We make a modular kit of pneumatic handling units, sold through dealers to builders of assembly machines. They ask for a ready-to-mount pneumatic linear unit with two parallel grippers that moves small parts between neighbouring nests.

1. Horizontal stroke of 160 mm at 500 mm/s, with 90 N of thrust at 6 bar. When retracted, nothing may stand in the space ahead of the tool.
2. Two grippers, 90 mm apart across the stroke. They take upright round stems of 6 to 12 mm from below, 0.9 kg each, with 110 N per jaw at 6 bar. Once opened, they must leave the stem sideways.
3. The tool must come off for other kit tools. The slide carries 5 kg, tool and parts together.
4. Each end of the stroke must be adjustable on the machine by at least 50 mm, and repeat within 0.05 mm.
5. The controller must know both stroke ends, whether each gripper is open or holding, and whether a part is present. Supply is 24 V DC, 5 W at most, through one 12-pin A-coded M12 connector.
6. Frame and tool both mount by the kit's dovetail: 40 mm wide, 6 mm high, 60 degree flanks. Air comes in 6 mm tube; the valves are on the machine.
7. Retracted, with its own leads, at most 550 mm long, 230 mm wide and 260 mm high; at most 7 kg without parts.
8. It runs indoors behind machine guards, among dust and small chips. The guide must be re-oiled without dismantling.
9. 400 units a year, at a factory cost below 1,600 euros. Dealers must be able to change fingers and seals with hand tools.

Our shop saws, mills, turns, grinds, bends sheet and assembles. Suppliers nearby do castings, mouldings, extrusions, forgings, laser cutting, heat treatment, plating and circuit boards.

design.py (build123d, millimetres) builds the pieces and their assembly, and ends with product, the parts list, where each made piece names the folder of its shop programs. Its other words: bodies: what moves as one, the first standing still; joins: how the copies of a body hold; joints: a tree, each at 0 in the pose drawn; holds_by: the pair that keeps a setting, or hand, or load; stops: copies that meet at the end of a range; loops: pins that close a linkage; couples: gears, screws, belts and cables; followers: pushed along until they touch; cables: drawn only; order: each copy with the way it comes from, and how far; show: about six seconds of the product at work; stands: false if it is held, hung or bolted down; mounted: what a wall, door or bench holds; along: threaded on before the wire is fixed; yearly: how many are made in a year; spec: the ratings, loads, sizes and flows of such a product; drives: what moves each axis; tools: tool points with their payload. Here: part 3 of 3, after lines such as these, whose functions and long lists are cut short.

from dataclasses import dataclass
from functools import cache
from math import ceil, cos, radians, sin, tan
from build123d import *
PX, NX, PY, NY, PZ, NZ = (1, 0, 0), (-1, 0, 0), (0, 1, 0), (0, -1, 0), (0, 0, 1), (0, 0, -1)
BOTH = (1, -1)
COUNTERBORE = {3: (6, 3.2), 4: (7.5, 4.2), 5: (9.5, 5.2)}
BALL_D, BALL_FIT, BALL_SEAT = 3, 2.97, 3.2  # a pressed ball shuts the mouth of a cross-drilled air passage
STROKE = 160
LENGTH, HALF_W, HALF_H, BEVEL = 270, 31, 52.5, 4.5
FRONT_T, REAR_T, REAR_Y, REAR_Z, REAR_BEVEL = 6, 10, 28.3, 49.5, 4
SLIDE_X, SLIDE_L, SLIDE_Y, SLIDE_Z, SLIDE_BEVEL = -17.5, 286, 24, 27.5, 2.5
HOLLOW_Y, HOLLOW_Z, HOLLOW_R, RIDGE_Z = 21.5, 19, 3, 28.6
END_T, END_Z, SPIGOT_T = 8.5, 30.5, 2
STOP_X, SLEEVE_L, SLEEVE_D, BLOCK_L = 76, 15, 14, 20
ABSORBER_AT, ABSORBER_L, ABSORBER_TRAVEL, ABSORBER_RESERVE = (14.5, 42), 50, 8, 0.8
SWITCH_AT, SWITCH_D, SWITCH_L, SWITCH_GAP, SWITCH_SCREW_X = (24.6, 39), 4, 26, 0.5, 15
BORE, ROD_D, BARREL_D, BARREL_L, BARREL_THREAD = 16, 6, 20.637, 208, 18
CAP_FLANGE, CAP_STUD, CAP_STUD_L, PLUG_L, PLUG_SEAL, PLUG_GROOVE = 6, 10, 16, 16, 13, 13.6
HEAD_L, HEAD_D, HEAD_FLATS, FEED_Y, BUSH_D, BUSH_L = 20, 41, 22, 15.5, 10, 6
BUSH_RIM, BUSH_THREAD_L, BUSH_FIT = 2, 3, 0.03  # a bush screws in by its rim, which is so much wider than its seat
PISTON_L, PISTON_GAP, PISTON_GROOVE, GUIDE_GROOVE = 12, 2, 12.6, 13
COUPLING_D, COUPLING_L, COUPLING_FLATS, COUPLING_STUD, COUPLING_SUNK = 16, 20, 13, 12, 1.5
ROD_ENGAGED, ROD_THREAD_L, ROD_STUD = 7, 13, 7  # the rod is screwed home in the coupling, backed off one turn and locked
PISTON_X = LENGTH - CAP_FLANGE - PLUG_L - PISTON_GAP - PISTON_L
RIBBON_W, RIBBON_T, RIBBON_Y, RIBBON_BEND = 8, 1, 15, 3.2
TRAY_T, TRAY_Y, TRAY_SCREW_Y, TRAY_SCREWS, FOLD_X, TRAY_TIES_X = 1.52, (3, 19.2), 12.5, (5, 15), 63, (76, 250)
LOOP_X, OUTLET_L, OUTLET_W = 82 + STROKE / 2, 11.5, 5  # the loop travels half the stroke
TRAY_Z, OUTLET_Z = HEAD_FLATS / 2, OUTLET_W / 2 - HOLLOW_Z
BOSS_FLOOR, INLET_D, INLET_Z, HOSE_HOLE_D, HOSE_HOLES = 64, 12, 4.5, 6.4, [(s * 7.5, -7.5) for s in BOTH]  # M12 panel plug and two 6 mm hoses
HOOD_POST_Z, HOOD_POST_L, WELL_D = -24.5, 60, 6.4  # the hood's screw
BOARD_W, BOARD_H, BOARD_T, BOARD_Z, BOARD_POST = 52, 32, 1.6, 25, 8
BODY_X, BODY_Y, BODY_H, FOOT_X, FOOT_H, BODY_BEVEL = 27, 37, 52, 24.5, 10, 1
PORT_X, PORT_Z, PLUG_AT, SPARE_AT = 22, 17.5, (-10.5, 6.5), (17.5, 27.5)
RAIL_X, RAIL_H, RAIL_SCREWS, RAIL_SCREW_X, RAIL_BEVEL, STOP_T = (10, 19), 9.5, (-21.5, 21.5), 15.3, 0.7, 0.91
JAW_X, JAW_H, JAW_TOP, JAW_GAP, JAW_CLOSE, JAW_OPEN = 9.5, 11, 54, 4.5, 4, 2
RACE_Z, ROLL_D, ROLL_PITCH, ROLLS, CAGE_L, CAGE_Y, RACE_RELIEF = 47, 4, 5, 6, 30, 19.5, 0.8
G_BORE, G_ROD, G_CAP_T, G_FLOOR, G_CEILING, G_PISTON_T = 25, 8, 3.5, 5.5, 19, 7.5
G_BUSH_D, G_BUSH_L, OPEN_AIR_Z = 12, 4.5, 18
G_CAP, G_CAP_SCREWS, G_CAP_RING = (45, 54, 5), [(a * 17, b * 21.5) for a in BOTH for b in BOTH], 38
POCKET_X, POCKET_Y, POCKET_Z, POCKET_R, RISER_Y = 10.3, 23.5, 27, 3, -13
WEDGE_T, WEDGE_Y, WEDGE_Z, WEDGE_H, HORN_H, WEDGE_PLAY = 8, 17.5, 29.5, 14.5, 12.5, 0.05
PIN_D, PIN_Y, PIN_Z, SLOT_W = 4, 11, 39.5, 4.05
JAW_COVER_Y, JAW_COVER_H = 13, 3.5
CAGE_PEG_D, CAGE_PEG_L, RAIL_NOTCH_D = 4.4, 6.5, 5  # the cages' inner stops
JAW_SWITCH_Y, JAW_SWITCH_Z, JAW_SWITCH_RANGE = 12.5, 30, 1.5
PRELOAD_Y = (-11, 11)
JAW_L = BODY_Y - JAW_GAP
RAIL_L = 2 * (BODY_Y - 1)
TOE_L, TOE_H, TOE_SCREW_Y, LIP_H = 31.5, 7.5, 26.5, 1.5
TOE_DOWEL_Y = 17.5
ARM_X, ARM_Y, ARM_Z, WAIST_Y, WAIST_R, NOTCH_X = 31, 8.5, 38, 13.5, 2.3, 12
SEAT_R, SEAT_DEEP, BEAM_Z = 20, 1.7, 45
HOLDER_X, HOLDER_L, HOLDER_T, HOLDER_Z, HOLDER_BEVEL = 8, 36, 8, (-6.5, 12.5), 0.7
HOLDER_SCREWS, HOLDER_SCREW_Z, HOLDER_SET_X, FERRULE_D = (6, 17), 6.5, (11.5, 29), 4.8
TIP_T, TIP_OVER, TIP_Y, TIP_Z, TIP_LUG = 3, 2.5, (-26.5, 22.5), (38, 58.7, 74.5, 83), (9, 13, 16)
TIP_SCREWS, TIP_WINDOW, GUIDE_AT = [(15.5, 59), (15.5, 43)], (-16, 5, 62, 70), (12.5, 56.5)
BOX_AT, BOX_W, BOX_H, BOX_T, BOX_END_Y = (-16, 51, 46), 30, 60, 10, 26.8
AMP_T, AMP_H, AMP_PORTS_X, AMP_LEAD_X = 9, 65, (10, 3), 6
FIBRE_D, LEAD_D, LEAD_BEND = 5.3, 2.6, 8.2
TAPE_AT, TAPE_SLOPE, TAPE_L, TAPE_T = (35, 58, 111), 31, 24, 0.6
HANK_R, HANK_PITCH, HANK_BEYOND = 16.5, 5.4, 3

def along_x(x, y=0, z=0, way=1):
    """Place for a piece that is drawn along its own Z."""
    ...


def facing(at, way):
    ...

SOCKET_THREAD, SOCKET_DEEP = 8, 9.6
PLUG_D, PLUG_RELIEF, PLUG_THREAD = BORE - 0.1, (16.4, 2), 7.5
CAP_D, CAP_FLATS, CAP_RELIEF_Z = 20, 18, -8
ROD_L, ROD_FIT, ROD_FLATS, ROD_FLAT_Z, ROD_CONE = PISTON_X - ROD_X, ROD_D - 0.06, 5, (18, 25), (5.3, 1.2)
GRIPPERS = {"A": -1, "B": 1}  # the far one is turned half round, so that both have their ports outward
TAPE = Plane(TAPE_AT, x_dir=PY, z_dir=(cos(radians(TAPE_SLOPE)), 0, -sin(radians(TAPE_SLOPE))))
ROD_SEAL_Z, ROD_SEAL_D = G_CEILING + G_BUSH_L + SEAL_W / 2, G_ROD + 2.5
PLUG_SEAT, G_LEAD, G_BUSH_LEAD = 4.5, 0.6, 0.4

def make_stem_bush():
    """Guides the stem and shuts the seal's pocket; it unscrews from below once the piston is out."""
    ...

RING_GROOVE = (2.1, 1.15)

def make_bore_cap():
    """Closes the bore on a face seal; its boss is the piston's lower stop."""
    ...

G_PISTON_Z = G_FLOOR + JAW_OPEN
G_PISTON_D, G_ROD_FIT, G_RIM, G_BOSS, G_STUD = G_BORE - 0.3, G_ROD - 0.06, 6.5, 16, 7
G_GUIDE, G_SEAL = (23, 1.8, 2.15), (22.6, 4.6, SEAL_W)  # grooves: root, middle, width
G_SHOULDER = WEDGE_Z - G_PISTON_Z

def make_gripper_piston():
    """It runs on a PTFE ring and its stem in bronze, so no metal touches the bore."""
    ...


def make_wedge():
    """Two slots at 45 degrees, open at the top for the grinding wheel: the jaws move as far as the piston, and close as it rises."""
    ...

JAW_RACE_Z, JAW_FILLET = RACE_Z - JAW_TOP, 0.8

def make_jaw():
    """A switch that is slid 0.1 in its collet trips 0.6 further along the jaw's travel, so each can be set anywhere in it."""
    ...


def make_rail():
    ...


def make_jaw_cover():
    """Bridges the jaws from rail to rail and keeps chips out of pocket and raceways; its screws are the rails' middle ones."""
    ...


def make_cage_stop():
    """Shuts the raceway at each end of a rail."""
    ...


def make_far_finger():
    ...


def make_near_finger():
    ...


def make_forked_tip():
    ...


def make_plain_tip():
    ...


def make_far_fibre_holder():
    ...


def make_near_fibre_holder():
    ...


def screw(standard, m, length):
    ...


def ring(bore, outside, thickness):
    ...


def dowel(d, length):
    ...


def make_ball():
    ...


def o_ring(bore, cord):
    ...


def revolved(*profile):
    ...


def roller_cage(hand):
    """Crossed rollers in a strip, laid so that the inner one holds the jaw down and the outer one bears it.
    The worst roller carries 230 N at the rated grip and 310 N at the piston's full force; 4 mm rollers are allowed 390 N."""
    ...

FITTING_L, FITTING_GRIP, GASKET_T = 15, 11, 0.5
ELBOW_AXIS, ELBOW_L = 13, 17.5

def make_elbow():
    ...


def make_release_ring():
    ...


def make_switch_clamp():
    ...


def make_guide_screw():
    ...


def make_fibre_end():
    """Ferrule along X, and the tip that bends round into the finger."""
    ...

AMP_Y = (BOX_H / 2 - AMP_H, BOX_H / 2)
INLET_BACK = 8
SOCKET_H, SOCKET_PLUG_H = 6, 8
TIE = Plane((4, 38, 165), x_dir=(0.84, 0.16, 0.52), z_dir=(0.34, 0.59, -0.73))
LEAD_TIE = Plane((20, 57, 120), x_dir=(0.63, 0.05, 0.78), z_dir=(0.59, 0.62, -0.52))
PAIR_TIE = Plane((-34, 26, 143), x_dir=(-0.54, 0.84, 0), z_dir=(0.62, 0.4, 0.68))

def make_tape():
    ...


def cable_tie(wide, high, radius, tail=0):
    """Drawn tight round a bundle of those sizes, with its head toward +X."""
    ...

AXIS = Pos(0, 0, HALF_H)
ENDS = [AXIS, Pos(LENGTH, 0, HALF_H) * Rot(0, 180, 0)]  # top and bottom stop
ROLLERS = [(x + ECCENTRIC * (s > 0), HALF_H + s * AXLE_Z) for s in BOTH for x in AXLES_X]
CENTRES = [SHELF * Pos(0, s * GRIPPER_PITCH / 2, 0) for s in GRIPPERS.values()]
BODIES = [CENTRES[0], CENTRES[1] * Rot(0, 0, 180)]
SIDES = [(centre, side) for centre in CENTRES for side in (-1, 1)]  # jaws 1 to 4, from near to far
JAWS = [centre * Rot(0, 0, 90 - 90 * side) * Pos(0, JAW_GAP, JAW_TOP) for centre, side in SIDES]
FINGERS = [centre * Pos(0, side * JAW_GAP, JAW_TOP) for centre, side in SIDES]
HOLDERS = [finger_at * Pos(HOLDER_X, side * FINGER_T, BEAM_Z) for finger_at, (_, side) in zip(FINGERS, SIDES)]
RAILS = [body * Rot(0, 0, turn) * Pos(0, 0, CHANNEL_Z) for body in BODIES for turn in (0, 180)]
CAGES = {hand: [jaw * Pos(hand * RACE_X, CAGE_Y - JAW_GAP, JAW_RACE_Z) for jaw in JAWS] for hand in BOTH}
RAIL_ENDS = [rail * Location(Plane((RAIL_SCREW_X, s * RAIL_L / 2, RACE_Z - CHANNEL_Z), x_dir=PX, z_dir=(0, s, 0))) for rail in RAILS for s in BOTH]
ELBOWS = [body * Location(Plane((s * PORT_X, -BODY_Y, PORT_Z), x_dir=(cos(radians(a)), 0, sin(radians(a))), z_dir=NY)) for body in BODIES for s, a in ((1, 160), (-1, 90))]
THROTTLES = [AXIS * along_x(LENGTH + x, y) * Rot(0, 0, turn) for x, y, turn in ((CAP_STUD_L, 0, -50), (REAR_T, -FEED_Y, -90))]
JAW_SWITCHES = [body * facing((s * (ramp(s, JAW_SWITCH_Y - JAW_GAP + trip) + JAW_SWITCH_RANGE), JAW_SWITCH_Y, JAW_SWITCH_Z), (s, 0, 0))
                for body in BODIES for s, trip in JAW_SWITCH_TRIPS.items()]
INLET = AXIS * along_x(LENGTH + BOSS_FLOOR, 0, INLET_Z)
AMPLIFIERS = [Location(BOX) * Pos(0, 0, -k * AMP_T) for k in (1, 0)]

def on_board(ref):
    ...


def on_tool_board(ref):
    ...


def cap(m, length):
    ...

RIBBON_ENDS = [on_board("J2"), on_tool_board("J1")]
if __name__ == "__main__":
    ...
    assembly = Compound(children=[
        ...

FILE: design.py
        *[at * make_bore_cap() for at in BODIES],  # Bore cap
        *[at * Pos(0, 0, G_CAP_T - RING_GROOVE[1] / 2) * o_ring(G_CAP_RING, 1.5) for at in BODIES],  # Cap seal
        *[at * facing((*p, 0.1), NZ) * screw("ISO10642", 3, 8) for at in BODIES for p in G_CAP_SCREWS],  # Cap screw
        *[at * Pos(0, 0, ROD_SEAL_Z) * o_ring(G_ROD, 1.5) for at in BODIES],  # Stem seal
        *[at * Pos(0, 0, G_CEILING) * make_stem_bush() for at in BODIES],  # Stem bush
        *[at * Pos(s * (BODY_X - BALL_SEAT / 2), y, z) * make_ball() for at in BODIES for s, y, z in ((1, 0, OPEN_AIR_Z), (-1, RISER_Y, PORT_Z))],  # Air plug
        *[at * facing((PLUG_AT[0], PLUG_SEAT - BODY_Y, PLUG_AT[1]), NY) * ring(4, 7, GASKET_T) for at in BODIES],  # Plug gasket
        *[at * facing((PLUG_AT[0], PLUG_SEAT - BODY_Y - GASKET_T, PLUG_AT[1]), NY) * cap(4, 5) for at in BODIES],  # Plug screw
        *[at * make_elbow() for at in ELBOWS],  # Elbow
        *[at * along_x(ELBOW_L, 0, ELBOW_AXIS) * make_release_ring() for at in ELBOWS],  # Elbow ring
        *[at * dowel(SWITCH_D, SWITCH_L) for at in JAW_SWITCHES],  # Jaw switch
        *[at * facing((s * BODY_X, JAW_SWITCH_Y, JAW_SWITCH_Z), (s, 0, 0)) * make_switch_clamp() for at in BODIES for s in BOTH],  # Switch clamp
        *[at * make_rail() for at in RAILS],  # Rail
        *[at * Pos(RAIL_SCREW_X, y, RAIL_H - COUNTERBORE[3][1]) * cap(3, 12) for at in RAILS for y in RAIL_SCREWS],  # Rail screw
        *[at * Pos(0, 0, BODY_H) * make_jaw_cover() for at in BODIES],  # Jaw cover
        *[at * Pos(RAIL_SCREW_X, 0, RAIL_H + JAW_COVER_H) * cap(3, 20) for at in RAILS],  # Cover screw
        *[at * facing((RAIL_X[1] + 8, y, RACE_Z), PX) * screw("ISO4026", 3, 8) for at in BODIES for y in PRELOAD_Y],  # Preload screw
        *[at * make_cage_stop() for at in RAIL_ENDS],  # Cage stop
        *[at * Pos(0, 0, STOP_T) * screw("ISO7380", 3, 5) for at in RAIL_ENDS],  # Stop screw
        *[at * roller_cage(1) for at in CAGES[1]],  # Right roller cage
        *[at * roller_cage(-1) for at in CAGES[-1]],  # Left roller cage
        *[at * Pos(0, 0, G_PISTON_Z) * make_gripper_piston() for at in BODIES],  # Gripper piston
        *[at * Pos(0, 0, G_PISTON_Z + G_SEAL[1]) * o_ring(22, 1.5) for at in BODIES],  # Gripper seal
        *[at * Pos(0, 0, G_PISTON_Z + G_GUIDE[1] - 1) * ring(G_GUIDE[0], G_BORE - 0.06, 2) for at in BODIES],  # Gripper ring
        *[at * Pos(0, 0, WEDGE_Z) * make_wedge() for at in BODIES],  # Wedge
        *[at * make_jaw() for at in JAWS],  # Jaw
        *[at * along_x(-9, PIN_Y - JAW_GAP, PIN_Z - JAW_TOP) * dowel(PIN_D, 18) for at in JAWS],  # Jaw pin
        *[at * facing((0, JAW_L, JAW_RACE_Z), PY) * revolved((0, -2.5), (3, -2.5), (3, 0), (5.2, 0), (5.2, 1.2), (4.4, 1.6), (3, 1.6), (1.2, 0.4), (0, 0.4)) for at in JAWS],  # Grease nipple
        *[at * Pos(0, TOE_DOWEL_Y, -5) * dowel(3, 10) for at in JAWS],  # Finger dowel
        *[at * Pos(0, TOE_SCREW_Y, TOE_H) * cap(4, 12) for at in JAWS],  # Finger screw
        *[at * make_near_finger() for at in FINGERS[::2]],  # Near finger
        *[at * make_far_finger() for at in FINGERS[1::2]],  # Far finger
        FINGERS[1] * Pos(ARM_X, 0, 0) * make_forked_tip(),  # Forked tip-1
        FINGERS[3] * Pos(ARM_X, 0, 0) * make_plain_tip(),  # Plain tip-1
        *[at * along_x(ARM_X + TIP_T, *p) * ring(4.3, 9, 0.8) for at in FINGERS[1::2] for p in TIP_SCREWS],  # Tip washer
        *[at * along_x(ARM_X + TIP_T + 0.8, *p) * cap(4, 10) for at in FINGERS[1::2] for p in TIP_SCREWS],  # Tip screw
        *[at * along_x(ARM_X, -GUIDE_AT[0], GUIDE_AT[1]) * make_guide_screw() for at in FINGERS[::2]],  # Guide screw
        *[at * make_near_fibre_holder() for at in HOLDERS[::2]],  # Near fibre holder
        *[at * make_far_fibre_holder() for at in HOLDERS[1::2]],  # Far fibre holder
        *[at * Rot(90 - 90 * s, 0, 0) * Pos(0, HOLDER_T / 2, 0) * make_fibre_end() for at, (_, s) in zip(HOLDERS, SIDES)],  # Fibre end
        *[at * Pos(x, s * HOLDER_T / 2, FERRULE_D / 2 + 10) * screw("ISO4026", 3, 10) for at, (_, s) in zip(HOLDERS, SIDES) for x in HOLDER_SET_X],  # Fibre screw
        *[at * facing((x, s * (HOLDER_T - COUNTERBORE[3][1]), HOLDER_SCREW_Z), (0, s, 0)) * cap(3, 10) for at, (_, s) in zip(HOLDERS, SIDES) for x in HOLDER_SCREWS],  # Holder screw
        Location(TAPE) * make_tape(),  # Tape wrap-1
        Location(TIE) * cable_tie(11, 11, 2.7, 14.5),  # Cable tie-1
        Location(LEAD_TIE) * cable_tie(2 * LEAD_D + 0.2, 2 * LEAD_D + 0.2, 1.3),  # Lead tie-1
        Location(PAIR_TIE) * cable_tie(2 * LEAD_D + 0.2, LEAD_D + 0.1, 1.3),  # Pair tie-1
    ])


# ---------------------------------------------------------------- cables
def point(place, *at):
    return tuple((place * Pos(*at)).position)


def cable(d, finish, *stretches):
    """stretches: (body, points); a point may bring its direction as three more numbers, else its neighbours give it."""
    marks = [(body, Vector(p[:3]), p[3:]) for body, points in stretches for p in points]
    through = []
    for k, (body, at, way) in enumerate(marks):
        if not way:
            way = (at - marks[k - 1][1]).normalized() + (marks[k + 1][1] - at).normalized()
        through.append([body, [round(v, 2) for v in at], [round(v, 3) for v in Vector(way).normalized()]])
    return {"d": d, "finish": finish, "through": through}


def bent(radius, *corners):
    """Points and directions along straight runs; their corners are rounded to the radius, or to a fourth number."""
    at = [Vector(corner[:3]) for corner in corners]
    ways = [(b - a).normalized() for a, b in zip(at, at[1:])]
    marks = [(at[0], ways[0])]
    for corner, p, before, after in zip(corners[1:], at[1:], ways, ways[1:]):
        r, half = (*corner, radius)[3], radians(before.get_angle(after)) / 2
        inward, steps = before.cross(after).cross(before).normalized(), ceil(half / 0.2)
        centre = p - before * r * tan(half) + inward * r
        marks += [(centre + (before * sin(a) - inward * cos(a)) * r, before * cos(a) + inward * sin(a)) for a in (2 * half * k / steps for k in range(steps + 1))]
    marks.append((at[-1], ways[-1]))
    return [(*p, *way) for k, (p, way) in enumerate(marks) if k in (0, len(marks) - 1) or min((p - q).length for q in (marks[k - 1][0], at[-1])) > 0.6]


def on(plane, *at):
    return point(Location(plane), *at)


def hank(from_tie, tie, r, layer, lead_out):
    """The spare length of a lead: along a tie's axis, in through the far side of the tape, round a half turn, and back through its near side."""
    across = tie.z_dir.cross(TAPE.z_dir).cross(tie.z_dir)
    lead_in, turn = (Vector(from_tie) - Vector(on(TAPE, r, layer, 0))).dot(across) / TAPE.z_dir.dot(across), TAPE_L + HANK_BEYOND + r
    return [from_tie, on(TAPE, r, layer, lead_in), (*on(TAPE, r, layer, turn), r), (*on(TAPE, -r, layer, turn), r), on(TAPE, -r, layer, -lead_out)]


def fibre(k, to_tie, before_tie):
    """Each gripper's pair goes to one amplifier; the upper fibre makes the outer arch."""
    upper, inner, half = k in (0, 3), k < 2, HANK_PITCH / 2
    u, v = (half if upper else -half), (half if inner else -half)
    ferrule = [point(HOLDERS[k], HOLDER_L + 1 + x, SIDES[k][1] * HOLDER_T / 2, 0) for x in (0, to_tie)]
    x, y, z = point(AMPLIFIERS[inner], AMP_PORTS_X[not upper], AMP_Y[1], -AMP_T / 2)
    way = bent(HANK_R + 0.5, *ferrule, *hank(on(TIE, u, v, -before_tie), TIE, HANK_R + half - v, u, 16 if upper else 7),
               (x, y, z + 35, 38) if upper else (x, y, z + 28, 30), (x, y, z))
    first_bend = sum(Vector(p[:3]).sub(ferrule[1]).length < HANK_R + 1 for p in way)
    return cable(FIBRE_D, "stainless steel", (f"jaw {k + 1}", way[:first_bend]), ("slide", way[first_bend:]))


def out_of(place, *rest):
    """A plug's top, and the corner that lies straight out from it."""
    return [point(place, 0, 0, SOCKET_PLUG_H + z) for z in (0, *rest)]


def switch_lead(k, out, way_up, before_tie, after_tape, ref):
    upper, inner, half = k in (0, 3), k < 2, LEAD_D / 2 + 0.05
    u, v = (half if upper else -half), (half if inner else -half)
    plug, corner = out_of(on_tool_board(ref), 12 if inner else 9)
    return cable(LEAD_D, "grey plastic", ("slide", bent(
        LEAD_BEND, *[point(JAW_SWITCHES[k], 0, 0, SWITCH_L + z) for z in (0, out)], *way_up,
        *hank(on(LEAD_TIE, u, v, -before_tie), LEAD_TIE, HANK_R - HANK_PITCH - v, u - 2 * half, after_tape), (*corner[:2], 82), corner, plug)))


def amplifier_lead(k, ref):
    start, (plug, corner) = point(AMPLIFIERS[k], AMP_LEAD_X, AMP_Y[0], -AMP_T / 2), out_of(on_tool_board(ref), 9)
    low = start[2] - LEAD_BEND
    return cable(LEAD_D, "black plastic", ("slide", bent(LEAD_BEND, start, (*start[:2], low), (corner[0] - 6 * (1 - k), corner[1], low), corner, plug)))


def into_plug(ref):
    return (*point(on_board(ref), 0, 0, SOCKET_PLUG_H), *NX)


def on_axis(points):
    return [(x, y, HALF_H + z, *way) for x, y, z, *way in points]


def ribbon():
    """From the junction board along the tray, round the loop, forward on the slide's floor, and by a 45 degree fold out to the tool board."""
    over, under, floor = TRAY_Z + TRAY_T + RIBBON_T / 2, TRAY_Z - RIBBON_T / 2, RIBBON_T / 2 - HOLLOW_Z
    loop_r, fold, crest = (under - floor) / 2, FOLD_X - RIBBON_BEND, under + 2 * RIBBON_BEND
    outlet, below_board = SLIDE_X + SPIGOT_T + 0.2 + RIBBON_W / 2, BOARD_Z - BOARD_H / 2 - 2
    lane = [(LENGTH + REAR_T + 6, below_board), (LENGTH + REAR_T + 2, over), (FOLD_X + 10, over), (FOLD_X + 5, crest), (fold, crest), (fold, under),
            (LOOP_X + loop_r, under, loop_r), (LOOP_X + loop_r, floor, loop_r), (LOOP_X - 2, floor)]
    (rear_plug, rear_corner), (tool_plug, tool_corner) = (out_of(end, 4) for end in RIBBON_ENDS)
    fixed = bent(RIBBON_BEND, rear_plug, rear_corner, *on_axis([(rear_corner[0], RIBBON_Y - 3, below_board), *[(x, RIBBON_Y, *rest) for x, *rest in lane]]))
    below_box = BOX_AT[2] + AMP_Y[0] - 3
    moving = bent(RIBBON_BEND, *on_axis([(LOOP_X - 20, RIBBON_Y, floor), (outlet + 14, RIBBON_Y, floor), (outlet, RIBBON_Y, OUTLET_Z), (outlet, SLIDE_Y + 4, OUTLET_Z)]),
                  (outlet, SLIDE_Y + 4, below_box), (outlet, tool_corner[1], below_box), tool_corner, tool_plug)
    return cable(RIBBON_T, "grey plastic", ("frame", fixed), ("slide", moving))


SWITCH_TAIL = STOP_X - SWITCH_GAP - SWITCH_L
PAIR = [[on(PAIR_TIE, s * (LEAD_D / 2 + 0.05), 0, z) + (20,) for z in (-12, 20)] for s in (-1, 1)]

# Supply: air at 3 to 6 bar from three 5/2 impulse valves outside, to Throttle-1 (out), Throttle-2 (in) and the grippers' elbows.
#   The machine's stop button and the guard's switch shut off the unit's air and vent all but the grip's through a soft-start and dump valve; a holding valve
#   keeps the grip until its hand release is pressed. Air comes back through the dump valve's needle: the slide creeps to the end last chosen, and no stroke starts before that chamber is full. There is no motor, brake or fan.
#   Hoses belong to the machine: the slide's two come in through the hood's boss, the grippers' four are tied to the ear of Lead arm-1.
# Rail: 24 V DC, 0.2 A from the controller on Control inlet-1 (M12), by a flat 10 x 0.14 mm2 tail to J1, fused at 0.5 A on the junction board.
# End switch-1 and -2: 3 x 0.14 mm2 to J3 and J4, inputs 1 and 2.
# Tool board-1: high-flex ribbon, 8 x 0.08 mm2 and 8 wide, from J2, with a plug at each end; its loop has a radius of 14 thicknesses, and nothing stretches.
#   It feeds Jaw switch-1 to -4 and Fibre amplifier-1 and -2 (3 x 0.14 mm2 and a plug each, inputs 3 to 8), whose four armoured fibres end in the fingers.
CABLES = [
    fibre(0, 16, 17), fibre(1, 14, 16), fibre(2, 10, 14), fibre(3, 15, 24),
    switch_lead(0, 24, [(-29, -2, 103), (-42, 12, 108), *PAIR[0], (-5, 36, 159, 14)], 8, 7, "J3"),
    switch_lead(1, 8.5, [(-127.5, -15, 127), (-112, -1.4, 129), (-52, -1.4, 182, 20)], 14, 5, "J6"),
    switch_lead(2, 23, [(-139, 12, 139), (-112, 1.4, 154, 20), (-52, 1.4, 184, 20)], 14, 8, "J7"),
    switch_lead(3, 21, [(-26, 24, 100), (-44, 19, 101), *PAIR[1], (-6, 40, 158, 14)], 8, 10, "J4"),
    amplifier_lead(0, "J2"), amplifier_lead(1, "J5"), ribbon(),
    cable(RIBBON_T, "grey plastic", ("frame", bent(RIBBON_BEND, point(INLET, 0, 0, -INLET_BACK), *on_axis([(LENGTH + 51, 0, INLET_Z), (LENGTH + 51, -3, 44), (LENGTH + 41, -3, 44)]),
                                                   *out_of(on_board("J1"), 13)[::-1]))),
    cable(2.5, "grey plastic", ("frame", bent(7.6, *on_axis([(SWITCH_TAIL, *SWITCH_AT), (36, *SWITCH_AT), (24, SWITCH_AT[0], 49), (24, -6, 49), (27, -17.3, 45.5), (LENGTH + 28, -17.3, 44.5)]))),
          ("frame", on_axis([(LENGTH + 43, -18, 29, *NZ)]) + [into_plug("J3")])),
    cable(2.5, "grey plastic", ("frame", on_axis([(LENGTH - SWITCH_TAIL, SWITCH_AT[0], -SWITCH_AT[1], *PX), (LENGTH - 22, 23.5, -40, *PX), (LENGTH, 20, -40, *PX),
                                                  (LENGTH + 25, 21, -38), (LENGTH + 48, 21, -8, *PZ)]) + [into_plug("J4")]))]


# ---------------------------------------------------------------- product
def copies(name, *numbers):
    return [f"{name}-{n}" for n in numbers]


def each(name, count, k):
    """The copies of a piece that belong to the k-th (from 0) of like groups with count in each."""
    return copies(name, *range(k * count + 1, (k + 1) * count + 1))


def put(names, way=None, travel=30, **more):
    return {"put": [names] if isinstance(names, str) else names, **({"from": list(way), "travel": travel} if way else {}), **more}


def made(name, material, finish, **more):
    return {name: {"folder": name.lower().replace(" ", "_"), "material": material, "finish": finish, **more}}


def thread(male, d, pitch, start, end):
    ends = [[0, 0, z] if isinstance(z, (int, float)) else list(z) for z in (start, end)]
    return {"male": male, "d": d, "pitch": pitch, "from": ends[0], "to": ends[1]}


def bought(name, what, finish=None, grams=None, *threads, **more):
    return {name: {"bought": what, **({"finish": finish} if finish else {}), **({"grams": grams} if grams else {}), **({"threads": list(threads)} if threads else {}), **more}}


AL, AL_PROFILE, AL_HARD, AL_SHEET = "aluminium 6061-T6", "aluminium 6063-T6", "aluminium 7075-T6", "aluminium 5052-H32"
BLACK, DARK_STEEL, BRIGHT = "#2b292a anodised aluminium", "blackened steel", "steel"
M5_STUD = thread(True, 5, 0.8, 0, -3.5)
PIECES = {
    **made("Housing", AL_PROFILE, "aluminium"), **made("Lid", AL_PROFILE, "aluminium"), **made("Side cover", AL_PROFILE, "#238c8e paint"),
    **made("Front plate", AL, BLACK), **made("Felt wiper", "felt", "felt"), **made("Hood", "ABS", "#27998a plastic"),
    **made("Rear plate", AL, "aluminium"),
    **made("Eccentric axle", "alloy steel 42CrMo4", "nickel"), **made("Fixed axle", "alloy steel 42CrMo4", "nickel"),
    **made("Roller spacer", "stainless steel 303", "stainless steel"), **made("Stop block", AL, "aluminium"),
    **made("Stop sleeve", "alloy steel 42CrMo4", DARK_STEEL, threads=[thread(False, 10, 1, 0, SLEEVE_L)]),
    **made("Stop dog", "steel C45", DARK_STEEL), **made("Groove nut", "steel C45", DARK_STEEL),
    **made("Cylinder cap", AL, "aluminium", threads=[thread(True, CAP_STUD, 1, -CAP_STUD_L, CAP_RELIEF_Z - 1), thread(True, BARREL_THREAD, 1, CAP_FLANGE + 2, CAP_FLANGE + PLUG_THREAD)]),
    **made("Barrel", AL_PROFILE, "#6b665e anodised aluminium", threads=[thread(False, BARREL_THREAD, 1, 0, SOCKET_THREAD), thread(False, BARREL_THREAD, 1, BARREL_L, BARREL_L - SOCKET_THREAD)]),
    **made("Cylinder head", AL, "aluminium", threads=[thread(True, BARREL_THREAD, 1, HEAD_L + 2, HEAD_L + PLUG_THREAD), thread(False, BUSH_D + BUSH_RIM, 1, 0, BUSH_THREAD_L)]),
    **made("Rod bush", "phosphor bronze", "bronze", threads=[thread(True, BUSH_D + BUSH_RIM, 1, 0, BUSH_THREAD_L - 0.2)]), **made("Piston", AL, "aluminium", threads=[thread(False, 4, 0.7, 0, ROD_STUD + 1.2)]),
    **made("Piston rod", "stainless steel 303", "stainless steel", threads=[thread(True, 4, 0.7, ROD_L + 1.5, ROD_L + ROD_STUD), thread(True, 6, 1, 0, ROD_THREAD_L)]),
    **made("Junction board", "FR4", "green plastic"), **made("Slide", AL_PROFILE, BLACK, set=True), **made("Track", "hardened shaft steel", BRIGHT),
    **made("Ribbon tray", AL_SHEET, "aluminium"), **made("Ribbon grommet", "rubber NBR", "black rubber"),
    **made("Sensor box", AL, BLACK), **made("Tool board", "FR4", "green plastic"), **made("Lead arm", AL_SHEET, BLACK),
    **made("End plate", AL, BLACK), **made("Tapped clamp jaw", AL_PROFILE, "#8a6534 anodised aluminium"),
    **made("Plain clamp jaw", AL_PROFILE, "#8a6534 anodised aluminium"), **made("Adapter", AL, "#3d3632 anodised aluminium"), **made("Guard plate", "structural steel S355", DARK_STEEL),
    **made("Gripper body", AL_HARD, BLACK, threads=[thread(False, G_BUSH_D + BUSH_RIM, 1, G_CEILING, G_CEILING + BUSH_THREAD_L)]), **made("Bore cap", AL, BLACK), **made("Stem bush", "phosphor bronze", "bronze", threads=[thread(True, G_BUSH_D + BUSH_RIM, 1, 0, BUSH_THREAD_L - 0.2)]), **made("Jaw cover", AL, BLACK),
    **made("Gripper piston", "stainless steel 303", "stainless steel", threads=[thread(True, 5, 0.8, G_SHOULDER + 1.5, G_SHOULDER + G_STUD)]),
    **made("Wedge", "alloy steel 42CrMo4", BRIGHT, threads=[thread(False, 5, 0.8, 0, G_STUD + 1.2)]),
    **made("Jaw", "tool steel O1", DARK_STEEL), **made("Rail", "tool steel O1", DARK_STEEL), **made("Cage stop", "steel DC01", DARK_STEEL),
    **made("Near finger", "steel C45", DARK_STEEL), **made("Far finger", "steel C45", DARK_STEEL),
    **made("Forked tip", "stainless steel 303", "stainless steel"), **made("Plain tip", "stainless steel 303", "stainless steel"),
    **made("Near fibre holder", AL, "aluminium"), **made("Far fibre holder", AL, "aluminium"),
    **{name: {"bought": size} for size, names in {
        "ISO4762 M3x6": ["Axle screw"], "ISO4762 M3x10": ["Front screw", "Block screw"], "ISO4762 M3x12": ["Rail screw"], "ISO4762 M3x16": ["Rear screw"],
        "ISO4762 M3x20": ["Box screw"], "ISO4762 M3x25": ["Amplifier screw"], "ISO4762 M4x20": ["Dog screw"], "ISO7380 M3x8": ["Tray screw", "Arm screw"],
        "ISO4762 M5x12": ["Gripper screw"], "ISO7380 M3x6": ["Lid screw", "Board screw", "Guard screw", "Hood screw", "Tool board screw"], "ISO10642 M3x8": ["Cap screw"],
        "BALL 3": ["Head plug", "Air plug"], "ISO4026 M3x5": ["Oil plug", "Switch screw"], "ISO4026 M3x8": ["Preload screw"], "ISO4026 M3x10": ["Fibre screw"],
        "ISO7089 M3": ["Axle washer"], "ISO7089 M4": ["Tip washer"], "ISO4035 M6": ["Rod nut"], "ISO4035 M10x1": ["Cylinder nut"], "ISO4032 M6": ["Coupling nut"],
        "ISO2338 3x10": ["Plate dowel", "Finger dowel"], "ISO2338 4x12": ["Gripper dowel"],
        "ORING 13x1.5": ["Barrel seal"], "ORING 6x1.5": ["Rod seal"], "ORING 12x2": ["Piston seal"], "ORING 38x1.5": ["Cap seal"],
        "ORING 8x1.5": ["Stem seal"], "ORING 22x1.5": ["Gripper seal"]}.items() for name in names},
    **bought("End plate screw", "ISO4762 M4x12", DARK_STEEL), **bought("Finger screw", "ISO4762 M4x12", DARK_STEEL), **bought("Cover screw", "ISO4762 M3x20", DARK_STEEL),
    **bought("Plug screw", "ISO4762 M4x5", DARK_STEEL), **bought("Clamp screw", "ISO4762 M4x50", DARK_STEEL), **bought("Jaw pin", "hardened dowel pin ISO 8734 4 m6 x 18", BRIGHT, 1.8),
    **bought("Tip screw", "ISO4762 M4x10", "stainless steel"), **bought("Holder screw", "ISO4762 M3x10", DARK_STEEL), **bought("Stop screw", "ISO7380 M3x5", DARK_STEEL),
    **bought("Guide screw", "shoulder screw 4 x 3.2, M3", DARK_STEEL, 2, thread(True, 3, 0.5, 0, -5)),
    **bought("Oil nipple", "ball oiler M3", "nickel", 1, thread(True, 3, 0.5, 0, -4)),
    **bought("Grease nipple", "flush grease nipple M3, DIN 3405 form", "nickel", 0.3, thread(True, 3, 0.5, 0, -2.5)),
    **bought("Roller hub", "track roller ball bearing LFR50/5-6-2Z", BRIGHT, 2), **bought("Roller ring", "track roller ball bearing LFR50/5-6-2Z", BRIGHT, 7),
    **bought("Right roller cage", "crossed roller cage, 6 rollers of 4 mm, first roller to the right", BRIGHT, 2.5),
    **bought("Left roller cage", "crossed roller cage, 6 rollers of 4 mm, first roller to the left", BRIGHT, 2.5),
    **bought("Absorber", "hydraulic shock absorber M10x1, 8 mm, 4 J, spring return", DARK_STEEL, 20, thread(True, 10, 1, -ABSORBER_L, 0)),
    **bought("Absorber plunger", "hydraulic shock absorber M10x1, 8 mm, 4 J, spring return", BRIGHT, 3),
    **bought("Absorber nut", "lock nut M10x1, 13 across flats", BRIGHT, 2, thread(False, 10, 1, 0, 3)),
    **bought("End switch", "inductive proximity switch 4 x 26, range 1 mm, PNP, 24 V 10 mA", "stainless steel", 3),
    **bought("Jaw switch", "inductive proximity switch 4 x 26, range 1.5 mm, PNP, 24 V 10 mA", "stainless steel", 3),
    **bought("Switch clamp", "collet clamp M6x0.75 for 4 mm switches", DARK_STEEL, 1.5, thread(True, 6, 0.75, 0, -4.5)),
    **bought("Rod coupling", "floating rod coupling M6, 0.5 mm and 5 degrees", "zinc steel", 25, thread(True, 6, 1, 0, -COUPLING_STUD), thread(False, 6, 1, COUPLING_L, COUPLING_L - 8)),
    **bought("Guide ring", "split PTFE piston guide ring 16 x 13 x 4", "brown plastic", 0.6, material="PTFE", flexible=True),
    **bought("Gripper ring", "split PTFE piston guide ring 25 x 23 x 2", "brown plastic", 0.3, material="PTFE", flexible=True),
    **bought("Feed fitting", "push-in fitting M5 for 4 mm tube", "nickel", 3, M5_STUD),
    **bought("Port gasket", "sealing washer M5", "black plastic", 0.1, material="PA6"), **bought("Plug gasket", "sealing washer M4", "black plastic", 0.1, material="PA6"),
    **bought("Feed hose", "polyurethane air hose 4 x 2.5", "blue plastic", 2, material="TPU", tube=4),
    **bought("Throttle", "one-way exhaust throttle valve M5 for 6 mm tube", "nickel", 10, M5_STUD),
    **bought("Throttle ring", "one-way exhaust throttle valve M5 for 6 mm tube", "#e6e2cf plastic", 0.3),
    **bought("Elbow", "push-in swivel elbow M5 for 6 mm tube", "#857a5c plastic", 7, M5_STUD),
    **bought("Elbow ring", "push-in swivel elbow M5 for 6 mm tube", "#e6e2cf plastic", 0.3),
    **bought("Board post", "hexagon spacer M3 x 8, male and female", "brass", 2, thread(True, 3, 0.5, 0, -6), thread(False, 3, 0.5, BOARD_POST, BOARD_POST - 6)),
    **bought("Hood post", "hexagon spacer M3 x 60, male and female", "brass", 13, thread(True, 3, 0.5, 0, -6), thread(False, 3, 0.5, HOOD_POST_L, HOOD_POST_L - 6)),
    **bought("Control inlet", "M12 panel connector, 12 pins, with tail, 30 V 1.5 A", "nickel", 12, thread(True, INLET_D, 1, 0, -INLET_BACK)),
    **bought("Inlet nut", "lock nut M12x1, 15 across flats", "nickel", 2, thread(False, INLET_D, 1, 0, 3)), **bought("Control plug", "JST PHR-10 plug", "white plastic", 0.5),
    **bought("Control socket", "JST B10B-PH-K header, 2 A", "white plastic", 0.6), **bought("Tool socket", "JST B8B-PH-K header, 2 A", "white plastic", 0.5),
    **bought("Switch socket", "JST B3B-PH-K header, 2 A", "white plastic", 0.2), **bought("Tool plug", "JST PHR-8 plug", "white plastic", 0.4),
    **bought("Switch plug", "JST PHR-3 plug", "white plastic", 0.2),
    **bought("Fibre amplifier", "fibre sensor amplifier 9 x 30 x 65, one channel, with sensitivity keys, PNP, 24 V 35 mA", "black plastic", 20),
    **bought("Fibre end", "armoured glass fibre, bent tip", "stainless steel", 6),
    **bought("Tape wrap", "PVC tape round the leads", "#e3de2a plastic", 2, material="PVC", flexible=True),
    **{name: entry for tie in ("Cable tie", "Lead tie", "Pair tie", "Loop tie", "Tray tie")
       for name, entry in bought(tie, "cable tie 2.5 x 100", "#e0d5bb plastic", 0.3, material="PA6", flexible=True).items()}}

TIPS = ["Forked tip-1", "Plain tip-1"]
ROLLER_CAGES = [(f"{name} roller cage-{k + 1}", CAGES[hand][k]) for k in range(4) for name, hand in (("Right", 1), ("Left", -1))]
TOOL_SOCKET_COPIES, TOOL_PLUGS = ([f"Tool {kind}-2", *copies(f"Switch {kind}", *range(3, 9))] for kind in ("socket", "plug"))
ON_BOX = ["Sensor box-1", "Tool board-1", "Lead arm-1", *TOOL_SOCKET_COPIES, *TOOL_PLUGS,
          *[name for piece in ("Box screw", "Fibre amplifier", "Amplifier screw", "Tool board screw", "Arm screw") for name in copies(piece, 1, 2)]]
LEAD_TIES = ["Cable tie-1", "Lead tie-1", "Pair tie-1"]


def gripper_fixed(g):
    counts = {"Gripper body": 1, "Bore cap": 1, "Cap seal": 1, "Cap screw": 4, "Stem seal": 1, "Stem bush": 1, "Air plug": 2, "Plug gasket": 1, "Plug screw": 1, "Elbow": 2, "Elbow ring": 2, "Jaw switch": 2,
              "Switch clamp": 2, "Rail": 2, "Rail screw": 4, "Jaw cover": 1, "Cover screw": 2, "Preload screw": 2, "Cage stop": 4, "Stop screw": 4, "Gripper dowel": 1, "Gripper screw": 2}
    return [name for piece, count in counts.items() for name in each(piece, count, g)]


def finger_of(k):
    return f"{('Near', 'Far')[k % 2]} finger-{k // 2 + 1}"


def holder_of(k):
    return f"{('Near', 'Far')[k % 2]} fibre holder-{k // 2 + 1}"


def jaw_body(k):
    g = k // 2
    on_arm = [TIPS[g], *each("Tip washer", 2, g), *each("Tip screw", 2, g)] if k % 2 else each("Guide screw", 1, g)
    return [*(f"{piece}-{k + 1}" for piece in ("Jaw", "Jaw pin", "Grease nipple", "Finger dowel", "Finger screw", "Fibre end")), finger_of(k), holder_of(k),
            *each("Fibre screw", 2, k), *each("Holder screw", 2, k), *on_arm]


def stop_steps(k):
    n, out, up = k + 1, (PX, NX)[k], (PZ, NZ)[k]
    return [{"group": f"stop {n}", "steps": [
        put(f"Stop block-{n}"), put([f"Absorber-{n}", f"Absorber plunger-{n}"], (NX, PX)[k], 50), put(f"Stop sleeve-{n}", out), put(f"Absorber nut-{n}", (NX, PX)[k]),
        put(f"End switch-{n}", out), put(f"Switch screw-{n}", up)]}, put(f"@stop {n}", up), put(each("Block screw", 2, k), up)]


def roller_steps(k):
    n, up = k + 1, (PZ, NZ)[k // 2]
    return [put(f"Roller spacer-{n}", up), put([f"Roller hub-{n}", f"Roller ring-{n}"], up), put(f"{('Eccentric', 'Fixed')[k // 2]} axle-{k % 2 + 1}", NY, 45),
            put(f"Axle washer-{n}", PY), put(f"Axle screw-{n}", PY)]


def gripper_steps(g):
    n, name = g + 1, "AB"[g]
    right, left, ports = ((PX, NX, NY), (NX, PX, PY))[g]
    near, far, ends = 2 * g + 1, 2 * g + 2, ((PY, NY, NY, PY), (NY, PY, PY, NY))[g]
    one = lambda piece: f"{piece}-{n}"
    two = lambda piece: each(piece, 2, g)
    steps = [
        put(one("Gripper body")), put(one("Stem seal"), NZ), put(one("Stem bush"), NZ),
        {"group": f"jaws {name}", "steps": [put(one("Wedge")), put(f"Jaw-{near}", NY), put(f"Jaw pin-{near}", PX), put(f"Jaw-{far}", PY), put(f"Jaw pin-{far}", PX)]},
        put(f"@jaws {name}", PZ, 40),
        {"group": f"piston {name}", "steps": [put(one("Gripper piston")), put(one("Gripper seal"), PZ), put(one("Gripper ring"), in_place="opened")]}, put(f"@piston {name}", NZ, 40),
        {"group": f"cap {name}", "steps": [put(one("Bore cap")), put(one("Cap seal"), PZ)]}, put(f"@cap {name}", NZ), put(each("Cap screw", 4, g), NZ),
        put(two("Rail"), PZ), *[put([f"{hand} roller cage-{n}" for hand in ("Right", "Left")], way, 40) for n, way in ((near, NY), (far, PY))],
        put(two("Preload screw"), right), put(each("Rail screw", 4, g), PZ), put(one("Jaw cover"), PZ), put(two("Cover screw"), PZ),
        *[put(each(piece, 4, g)[k], way) for piece in ("Cage stop", "Stop screw") for k, way in enumerate(ends)],
        put(f"Grease nipple-{near}", NY), put(f"Grease nipple-{far}", PY), put(one("Plug gasket"), ports), put(one("Plug screw"), ports),
        *[put(two(piece)[k], way) for piece in ("Air plug", "Switch clamp", "Jaw switch") for k, way in enumerate((right, left))],
        put(each("Port gasket", 2, g + 2), ports), *[put([two("Elbow")[k], two("Elbow ring")[k]], ports) for k in (0, 1)],
        put(two("Finger dowel"), PZ), put([finger_of(2 * g), finger_of(2 * g + 1)], PZ), put(two("Finger screw"), PZ, 70),
        put(TIPS[g], PX), put(two("Tip washer"), PX), put(two("Tip screw"), PX), put(one("Guide screw"), PX)]
    for k, out in ((2 * g, NY), (2 * g + 1, PY)):
        steps += [{"group": f"sensor {k + 1}", "steps": [put(holder_of(k)), put(f"Fibre end-{k + 1}", (PY, NY)[k % 2]), put(each("Fibre screw", 2, k), PZ)]},
                  put(f"@sensor {k + 1}", out), put(each("Holder screw", 2, k), out)]
    return [{"group": f"gripper {name}", "steps": steps}, put(one("Gripper dowel"), PZ), put(f"@gripper {name}", PZ), put(two("Gripper screw"), NZ)]


# Cables have no steps of their own. The ribbon is tied to its tray and goes in with the cylinder; its front plug is drawn out of the slide's
# open end, and it is laid in the grommet before the end plate goes on. The inlet's tail gets its plug once it is through hood and nut,
# and is plugged in with the hood held 50 off. Every other lead is laid in an open duct or notch, and plugged in.
ORDER = [
    put("Housing-1"), put(copies("Plate dowel", 1, 2), NX), put(copies("Plate dowel", 3, 4), PX), *[step for k in range(4) for step in roller_steps(k)],
    {"group": "slide", "steps": [put("Slide-1"), put("Track-1", PZ), put("Track-2", NZ), put(copies("Groove nut", 1, 2), PX, 120)]}, put("@slide", NX, 300),
    put("Stop dog-1", PZ), put(each("Dog screw", 2, 0), PZ), put("Stop dog-2", NZ), put(each("Dog screw", 2, 1), NZ), *stop_steps(0), *stop_steps(1),
    {"group": "front", "steps": [put("Front plate-1"), put(copies("Felt wiper", 1, 2), PX), put("Oil nipple-1", PZ), put("Oil plug-1", NZ)]},
    put("@front", NX, 40), put(each("Front screw", 4, 0), NX),
    {"group": "cylinder", "steps": [
        put("Cylinder cap-1"), put("Barrel seal-1", NX), put("Barrel-1", NX),
        {"group": "rod", "steps": [
            put("Piston rod-1"),
            {"group": "head", "steps": [put("Cylinder head-1"), put("Rod seal-1", NX), put("Rod bush-1", NX), put("Barrel seal-2", PX), put("Head plug-1", NY), put("Port gasket-2", PX), put("Feed fitting-2", PX)]},
            put("@head", PX, 220), {"group": "piston", "steps": [put("Piston-1"), put("Piston seal-1", NX), put("Guide ring-1", in_place="opened")]}, put("@piston", PX)]},
        put("@rod", NX, 220), put("Rod nut-1", NX), put("Rod coupling-1", NX),
        {"group": "rear", "steps": [put("Rear plate-1"), put("Port gasket-1", NX), put("Feed fitting-1", NX)]}, put("@rear", PX, 40), put("Cylinder nut-1", PX),
        put("Feed hose-1", in_place="threaded"), put("Ribbon tray-1", PY), put(copies("Tray screw", 1, 2), PZ), put(["Loop tie-1", "Tray tie-1"], in_place="tied")]},
    put("@cylinder", PX, 320), put(each("Rear screw", 4, 0), PX), put("Ribbon grommet-1", NX), put("End plate-1", NX), put(each("End plate screw", 4, 0), NX), put("Coupling nut-1", NX),
    put(copies("Port gasket", 3, 4), PX), *[put([f"Throttle-{n}", f"Throttle ring-{n}"], PX) for n in (1, 2)], put([*copies("Board post", 1, 2), "Hood post-1"], PX),
    {"group": "board", "steps": [put("Junction board-1"), put(["Control socket-1", "Tool socket-1", *copies("Switch socket", 1, 2)], PX)]},
    put("@board", PX), put(copies("Board screw", 1, 2), PX), put(["Control plug-1", "Tool plug-1", *copies("Switch plug", 1, 2)], PX),
    *[put(f"Lid-{n}", path=[[0, 3.2, 0], [0, 0, 30 * s]]) for n, s in enumerate(BOTH, 1)], put(each("Lid screw", 4, 0), PY), put("Side cover-1", PX, 290),
    {"group": "hood", "steps": [put("Hood-1"), put("Control inlet-1", PX), put("Inlet nut-1", NX, 70)]}, put("@hood", PX, 80), put("Hood screw-1", PX),
    {"group": "tool", "steps": [
        put("Adapter-1"), *gripper_steps(0), *gripper_steps(1), put("Guard plate-1", NZ), put(copies("Guard screw", 1, 2), NZ),
        {"group": "box", "steps": [
            put("Sensor box-1"), put("Fibre amplifier-2", NY), put("Fibre amplifier-1", NY), put(copies("Amplifier screw", 1, 2), NY),
            {"group": "tool board", "steps": [put("Tool board-1"), put(TOOL_SOCKET_COPIES, PY)]}, put("@tool board", PY), put(copies("Tool board screw", 1, 2), PY),
            put("Lead arm-1", PY), put(copies("Arm screw", 1, 2), PY)]},
        put("@box", PX), put(copies("Box screw", 1, 2), NX), put(TOOL_PLUGS[1:], PY), put("Tape wrap-1", in_place="wound")]},
    put("Tapped clamp jaw-1", NY), put("@tool", PZ, 80), put("Plain clamp jaw-1", PZ, 70), put(copies("Clamp screw", 1, 2), PY, 60),
    put("Tool plug-2", PY), put(LEAD_TIES, in_place="tied")]  # these three ties only bundle the leads


def grip(**travels):
    """A move of the grippers; their cages roll half as far as the jaws."""
    cages = {f"cage {4 * 'AB'.index(name) + n}": mm / 2 for name, mm in travels.items() for n in (1, 2, 3, 4)}
    return {"move": {**{f"grip {name}": mm for name, mm in travels.items()}, **cages}, "seconds": 0.5}


PLUNGER_TRAVEL = ABSORBER_TRAVEL - ABSORBER_RESERVE
product = {
    "name": "Pneumatic linear unit LEP-160 with two parallel grippers",
    "yearly": 400,
    "pieces": PIECES,
    "bodies": {
        "frame": ["Housing-1"],
        "slide": ["Slide-1", *copies("Track", 1, 2), *copies("Stop dog", 1, 2), *copies("Groove nut", 1, 2), *each("Dog screw", 4, 0), "Piston-1", "Piston seal-1",
                  "Guide ring-1", "Piston rod-1", "Rod coupling-1", "Rod nut-1", "Coupling nut-1", "End plate-1", *each("End plate screw", 4, 0), "Ribbon grommet-1",
                  *ON_BOX, "Tapped clamp jaw-1", "Plain clamp jaw-1", *copies("Clamp screw", 1, 2), "Adapter-1", "Guard plate-1",
                  *copies("Guard screw", 1, 2), *gripper_fixed(0), *gripper_fixed(1), *each("Port gasket", 4, 1), "Tape wrap-1", *LEAD_TIES],
        **{f"roller {n}": [f"Roller ring-{n}"] for n in (1, 2, 3, 4)},
        **{f"plunger {n}": [f"Absorber plunger-{n}"] for n in (1, 2)},
        **{f"piston {name}": [f"Gripper piston-{n}", f"Gripper seal-{n}", f"Gripper ring-{n}", f"Wedge-{n}"] for n, name in enumerate(GRIPPERS, 1)},
        **{f"jaw {k + 1}": jaw_body(k) for k in range(4)},
        **{f"cage {n}": [name] for n, (name, _) in enumerate(ROLLER_CAGES, 1)}},
    "joins": [
        *[[f"Track-{n}", "Slide-1", "crimp"] for n in (1, 2)], *[[f"Plate dowel-{n}", "Housing-1", "press"] for n in (1, 2, 3, 4)],
        # a release ring is captive in its fitting and can be pushed in to free the tube
        *[[f"{fitting} ring-{n}", f"{fitting}-{n}", "press"] for fitting, count in (("Throttle", 2), ("Elbow", 4)) for n in range(1, count + 1)],
        *[[f"Switch clamp-{n}", f"Jaw switch-{n}", "clamp"] for n in (1, 2, 3, 4)],
        ["Hood-1", "Rear plate-1", "snap"], *[[tie, "Ribbon tray-1", "tie"] for tie in ("Loop tie-1", "Tray tie-1")], ["Tape wrap-1", "Lead arm-1", "glue"],  # the tape is self-adhesive
        ["Head plug-1", "Cylinder head-1", "press"], *[[f"Air plug-{n}", f"Gripper body-{(n + 1) // 2}", "press"] for n in (1, 2, 3, 4)],
        *[[name, "Junction board-1", "solder"] for name in ("Control socket-1", "Tool socket-1", *copies("Switch socket", 1, 2))],
        *[[name, "Tool board-1", "solder"] for name in TOOL_SOCKET_COPIES],
        # the plugs hold by their contacts and friction lock, and pull out by hand
        *[[f"{kind} plug-{n}", f"{kind} socket-{n}", "press"] for kind, count in (("Control", 1), ("Tool", 2), ("Switch", 8)) for n in range(1, count + 1)],
        # the two jaws are the halves of one clamp, which wedges both dovetails onto its webs
        *[[jaw, held, "clamp"] for jaw in ("Tapped clamp jaw-1", "Plain clamp jaw-1") for held in ("End plate-1", "Adapter-1")],
        *[[f"Gripper dowel-{n}", "Adapter-1", "press"] for n in (1, 2)],
        # the walls of the body's pocket keep a jaw pin from walking out
        *[[f"{pin}-{n}", f"Jaw-{n}", "press"] for pin in ("Jaw pin", "Finger dowel") for n in (1, 2, 3, 4)]],
    "joints": [
        {"name": "stroke", "type": "slide", "on": "frame", "moves": "slide", "at": point(AXIS, 0, 0, 0), "axis": NX, "range": [0, STROKE]},
        *[{"name": f"roller {n}", "type": "hinge", "on": "frame", "moves": f"roller {n}", "at": [x, 0, z], "axis": PY} for n, (x, z) in enumerate(ROLLERS, 1)],
        # an absorber's own spring pushes its plunger out against the dog
        *[{"name": f"absorber {n}", "type": "slide", "on": "frame", "moves": f"plunger {n}", "at": point(end, STOP_X, *ABSORBER_AT), "axis": way, "range": span,
           "holds_by": [f"Absorber-{n}", f"Absorber plunger-{n}"]}
          for n, end, way, span in zip((1, 2), ENDS, (PX, NX), ([-ABSORBER_TRAVEL, 0], [-ABSORBER_RESERVE, PLUNGER_TRAVEL]))],
        *[{"name": f"grip {name}", "type": "slide", "on": "slide", "moves": f"piston {name}", "at": point(at, 0, 0, G_PISTON_Z), "axis": PZ, "range": [-JAW_OPEN, JAW_CLOSE]}
          for name, at in zip(GRIPPERS, CENTRES)],
        *[{"name": f"jaw {n}", "type": "slide", "on": "slide", "moves": f"jaw {n}", "at": point(at, 0, side * CAGE_Y, RACE_Z), "axis": [0, -side, 0], "range": [-JAW_OPEN, JAW_CLOSE]}
          for n, (at, side) in enumerate(SIDES, 1)],
        *[{"name": f"cage {n}", "type": "slide", "on": "slide", "moves": f"cage {n}", "at": point(at, 0, 0, 0), "axis": [0, -SIDES[(n - 1) // 2][1], 0],
           "range": [CAGE_Y + (CAGE_L - RAIL_L) / 2, CAGE_Y - (CAGE_L + CAGE_PEG_D) / 2]} for n, (_, at) in enumerate(ROLLER_CAGES, 1)]],
    "stops": [{"joint": "stroke", "at": STROKE, "between": ["Stop dog-1", "Stop sleeve-1"]}, {"joint": "stroke", "at": 0, "between": ["Stop dog-2", "Stop sleeve-2"]},
              *[{"joint": f"grip {name}", "at": at, "between": [f"Gripper piston-{n}", f"{stop}-{n}"]}
                for n, name in enumerate(GRIPPERS, 1) for at, stop in ((-JAW_OPEN, "Bore cap"), (JAW_CLOSE, "Gripper body"))]],
    "loops": [{"type": "slot", "between": [f"piston {'AB'[k // 2]}", f"jaw {k + 1}"], "at": point(at, 0, side * PIN_Y, PIN_Z), "axis": PX, "along": [0, side, 1]}
              for k, (at, side) in enumerate(SIDES)],
    "couples": [{"follows": f"roller {n}", "drive": "stroke", "friction": True, "between": [f"Roller ring-{n}", f"Track-{(n + 1) // 2}"]} for n in (1, 2, 3, 4)],
    "followers": [{"joint": f"absorber {n}", "between": [f"Absorber plunger-{n}", f"Stop dog-{n}"], "toward": 1} for n in (1, 2)],
    # forces at 6 bar: 16 mm bore with a 6 mm rod, and 25 mm bore with an 8 mm stem
    "drives": [{"joint": "stroke", "by": ["Barrel-1", "Piston-1"], "rated": 104, "peak": 120, "speed": 500},
               *[{"joint": f"grip {name}", "by": [f"Gripper body-{n}", f"Gripper piston-{n}"], "rated": 264, "peak": 294, "speed": 120} for n, name in enumerate(GRIPPERS, 1)]],
    # the slide carries 5 kg: 3.2 of tooling and two workpieces, each held by a round stem 6 to 12 thick; the fingers open to 13
    "tools": [{"on": f"Far finger-{n}", "at": point(at, 0, 0, JAW_TOP + BEAM_Z), "payload_kg": 0.9} for n, at in enumerate(CENTRES, 1)],
    "cables": CABLES,
    "order": ORDER,
    "show": [grip(A=-JAW_OPEN, B=-JAW_OPEN), grip(B=JAW_CLOSE), {"move": {"stroke": STROKE}, "seconds": 1.4}, grip(A=JAW_CLOSE), grip(B=-JAW_OPEN),
             {"move": {"stroke": 0}, "seconds": 1.4}, grip(A=-JAW_OPEN), grip(A=0, B=0)],
    # it is clamped by the housing's dovetail and runs inside the machine's guard: slide and fingers can pinch
    "stands": False,
    "mounted": ["Housing-1"],
    "spec": {"grams": 5600, "volts": 24, "watts": 5,
             "work": [{"drive": "stroke", "by": "fluid", "out": "stroke", "travel": STROKE, "newtons": 90, "rated": 120},
                      *[{"drive": f"grip {name}", "by": "fluid", "out": f"jaw {2 * n}", "travel": JAW_OPEN + JAW_CLOSE, "newtons": 110, "rated": 294} for n, name in enumerate(GRIPPERS, 1)]],
             "loads": [{"in": name, "bar": 6} for name in ("Barrel-1", "Gripper body-1", "Gripper body-2")],
             "flows": [{"of": "air", "bar": 6, "in": point(at, ELBOW_L - 2, 0, ELBOW_AXIS), "out": end, "bore": 1.5} for at, end in (
                 (THROTTLES[0], point(AXIS, PISTON_X + PISTON_L + 2, 0, 0)), (THROTTLES[1], point(AXIS, PISTON_X - 20, 0, 5.5)),
                 (ELBOWS[0], point(BODIES[0], 10, 0, G_CEILING - 1.5)), (ELBOWS[1], point(BODIES[0], 10, 0, G_FLOOR)))]}}
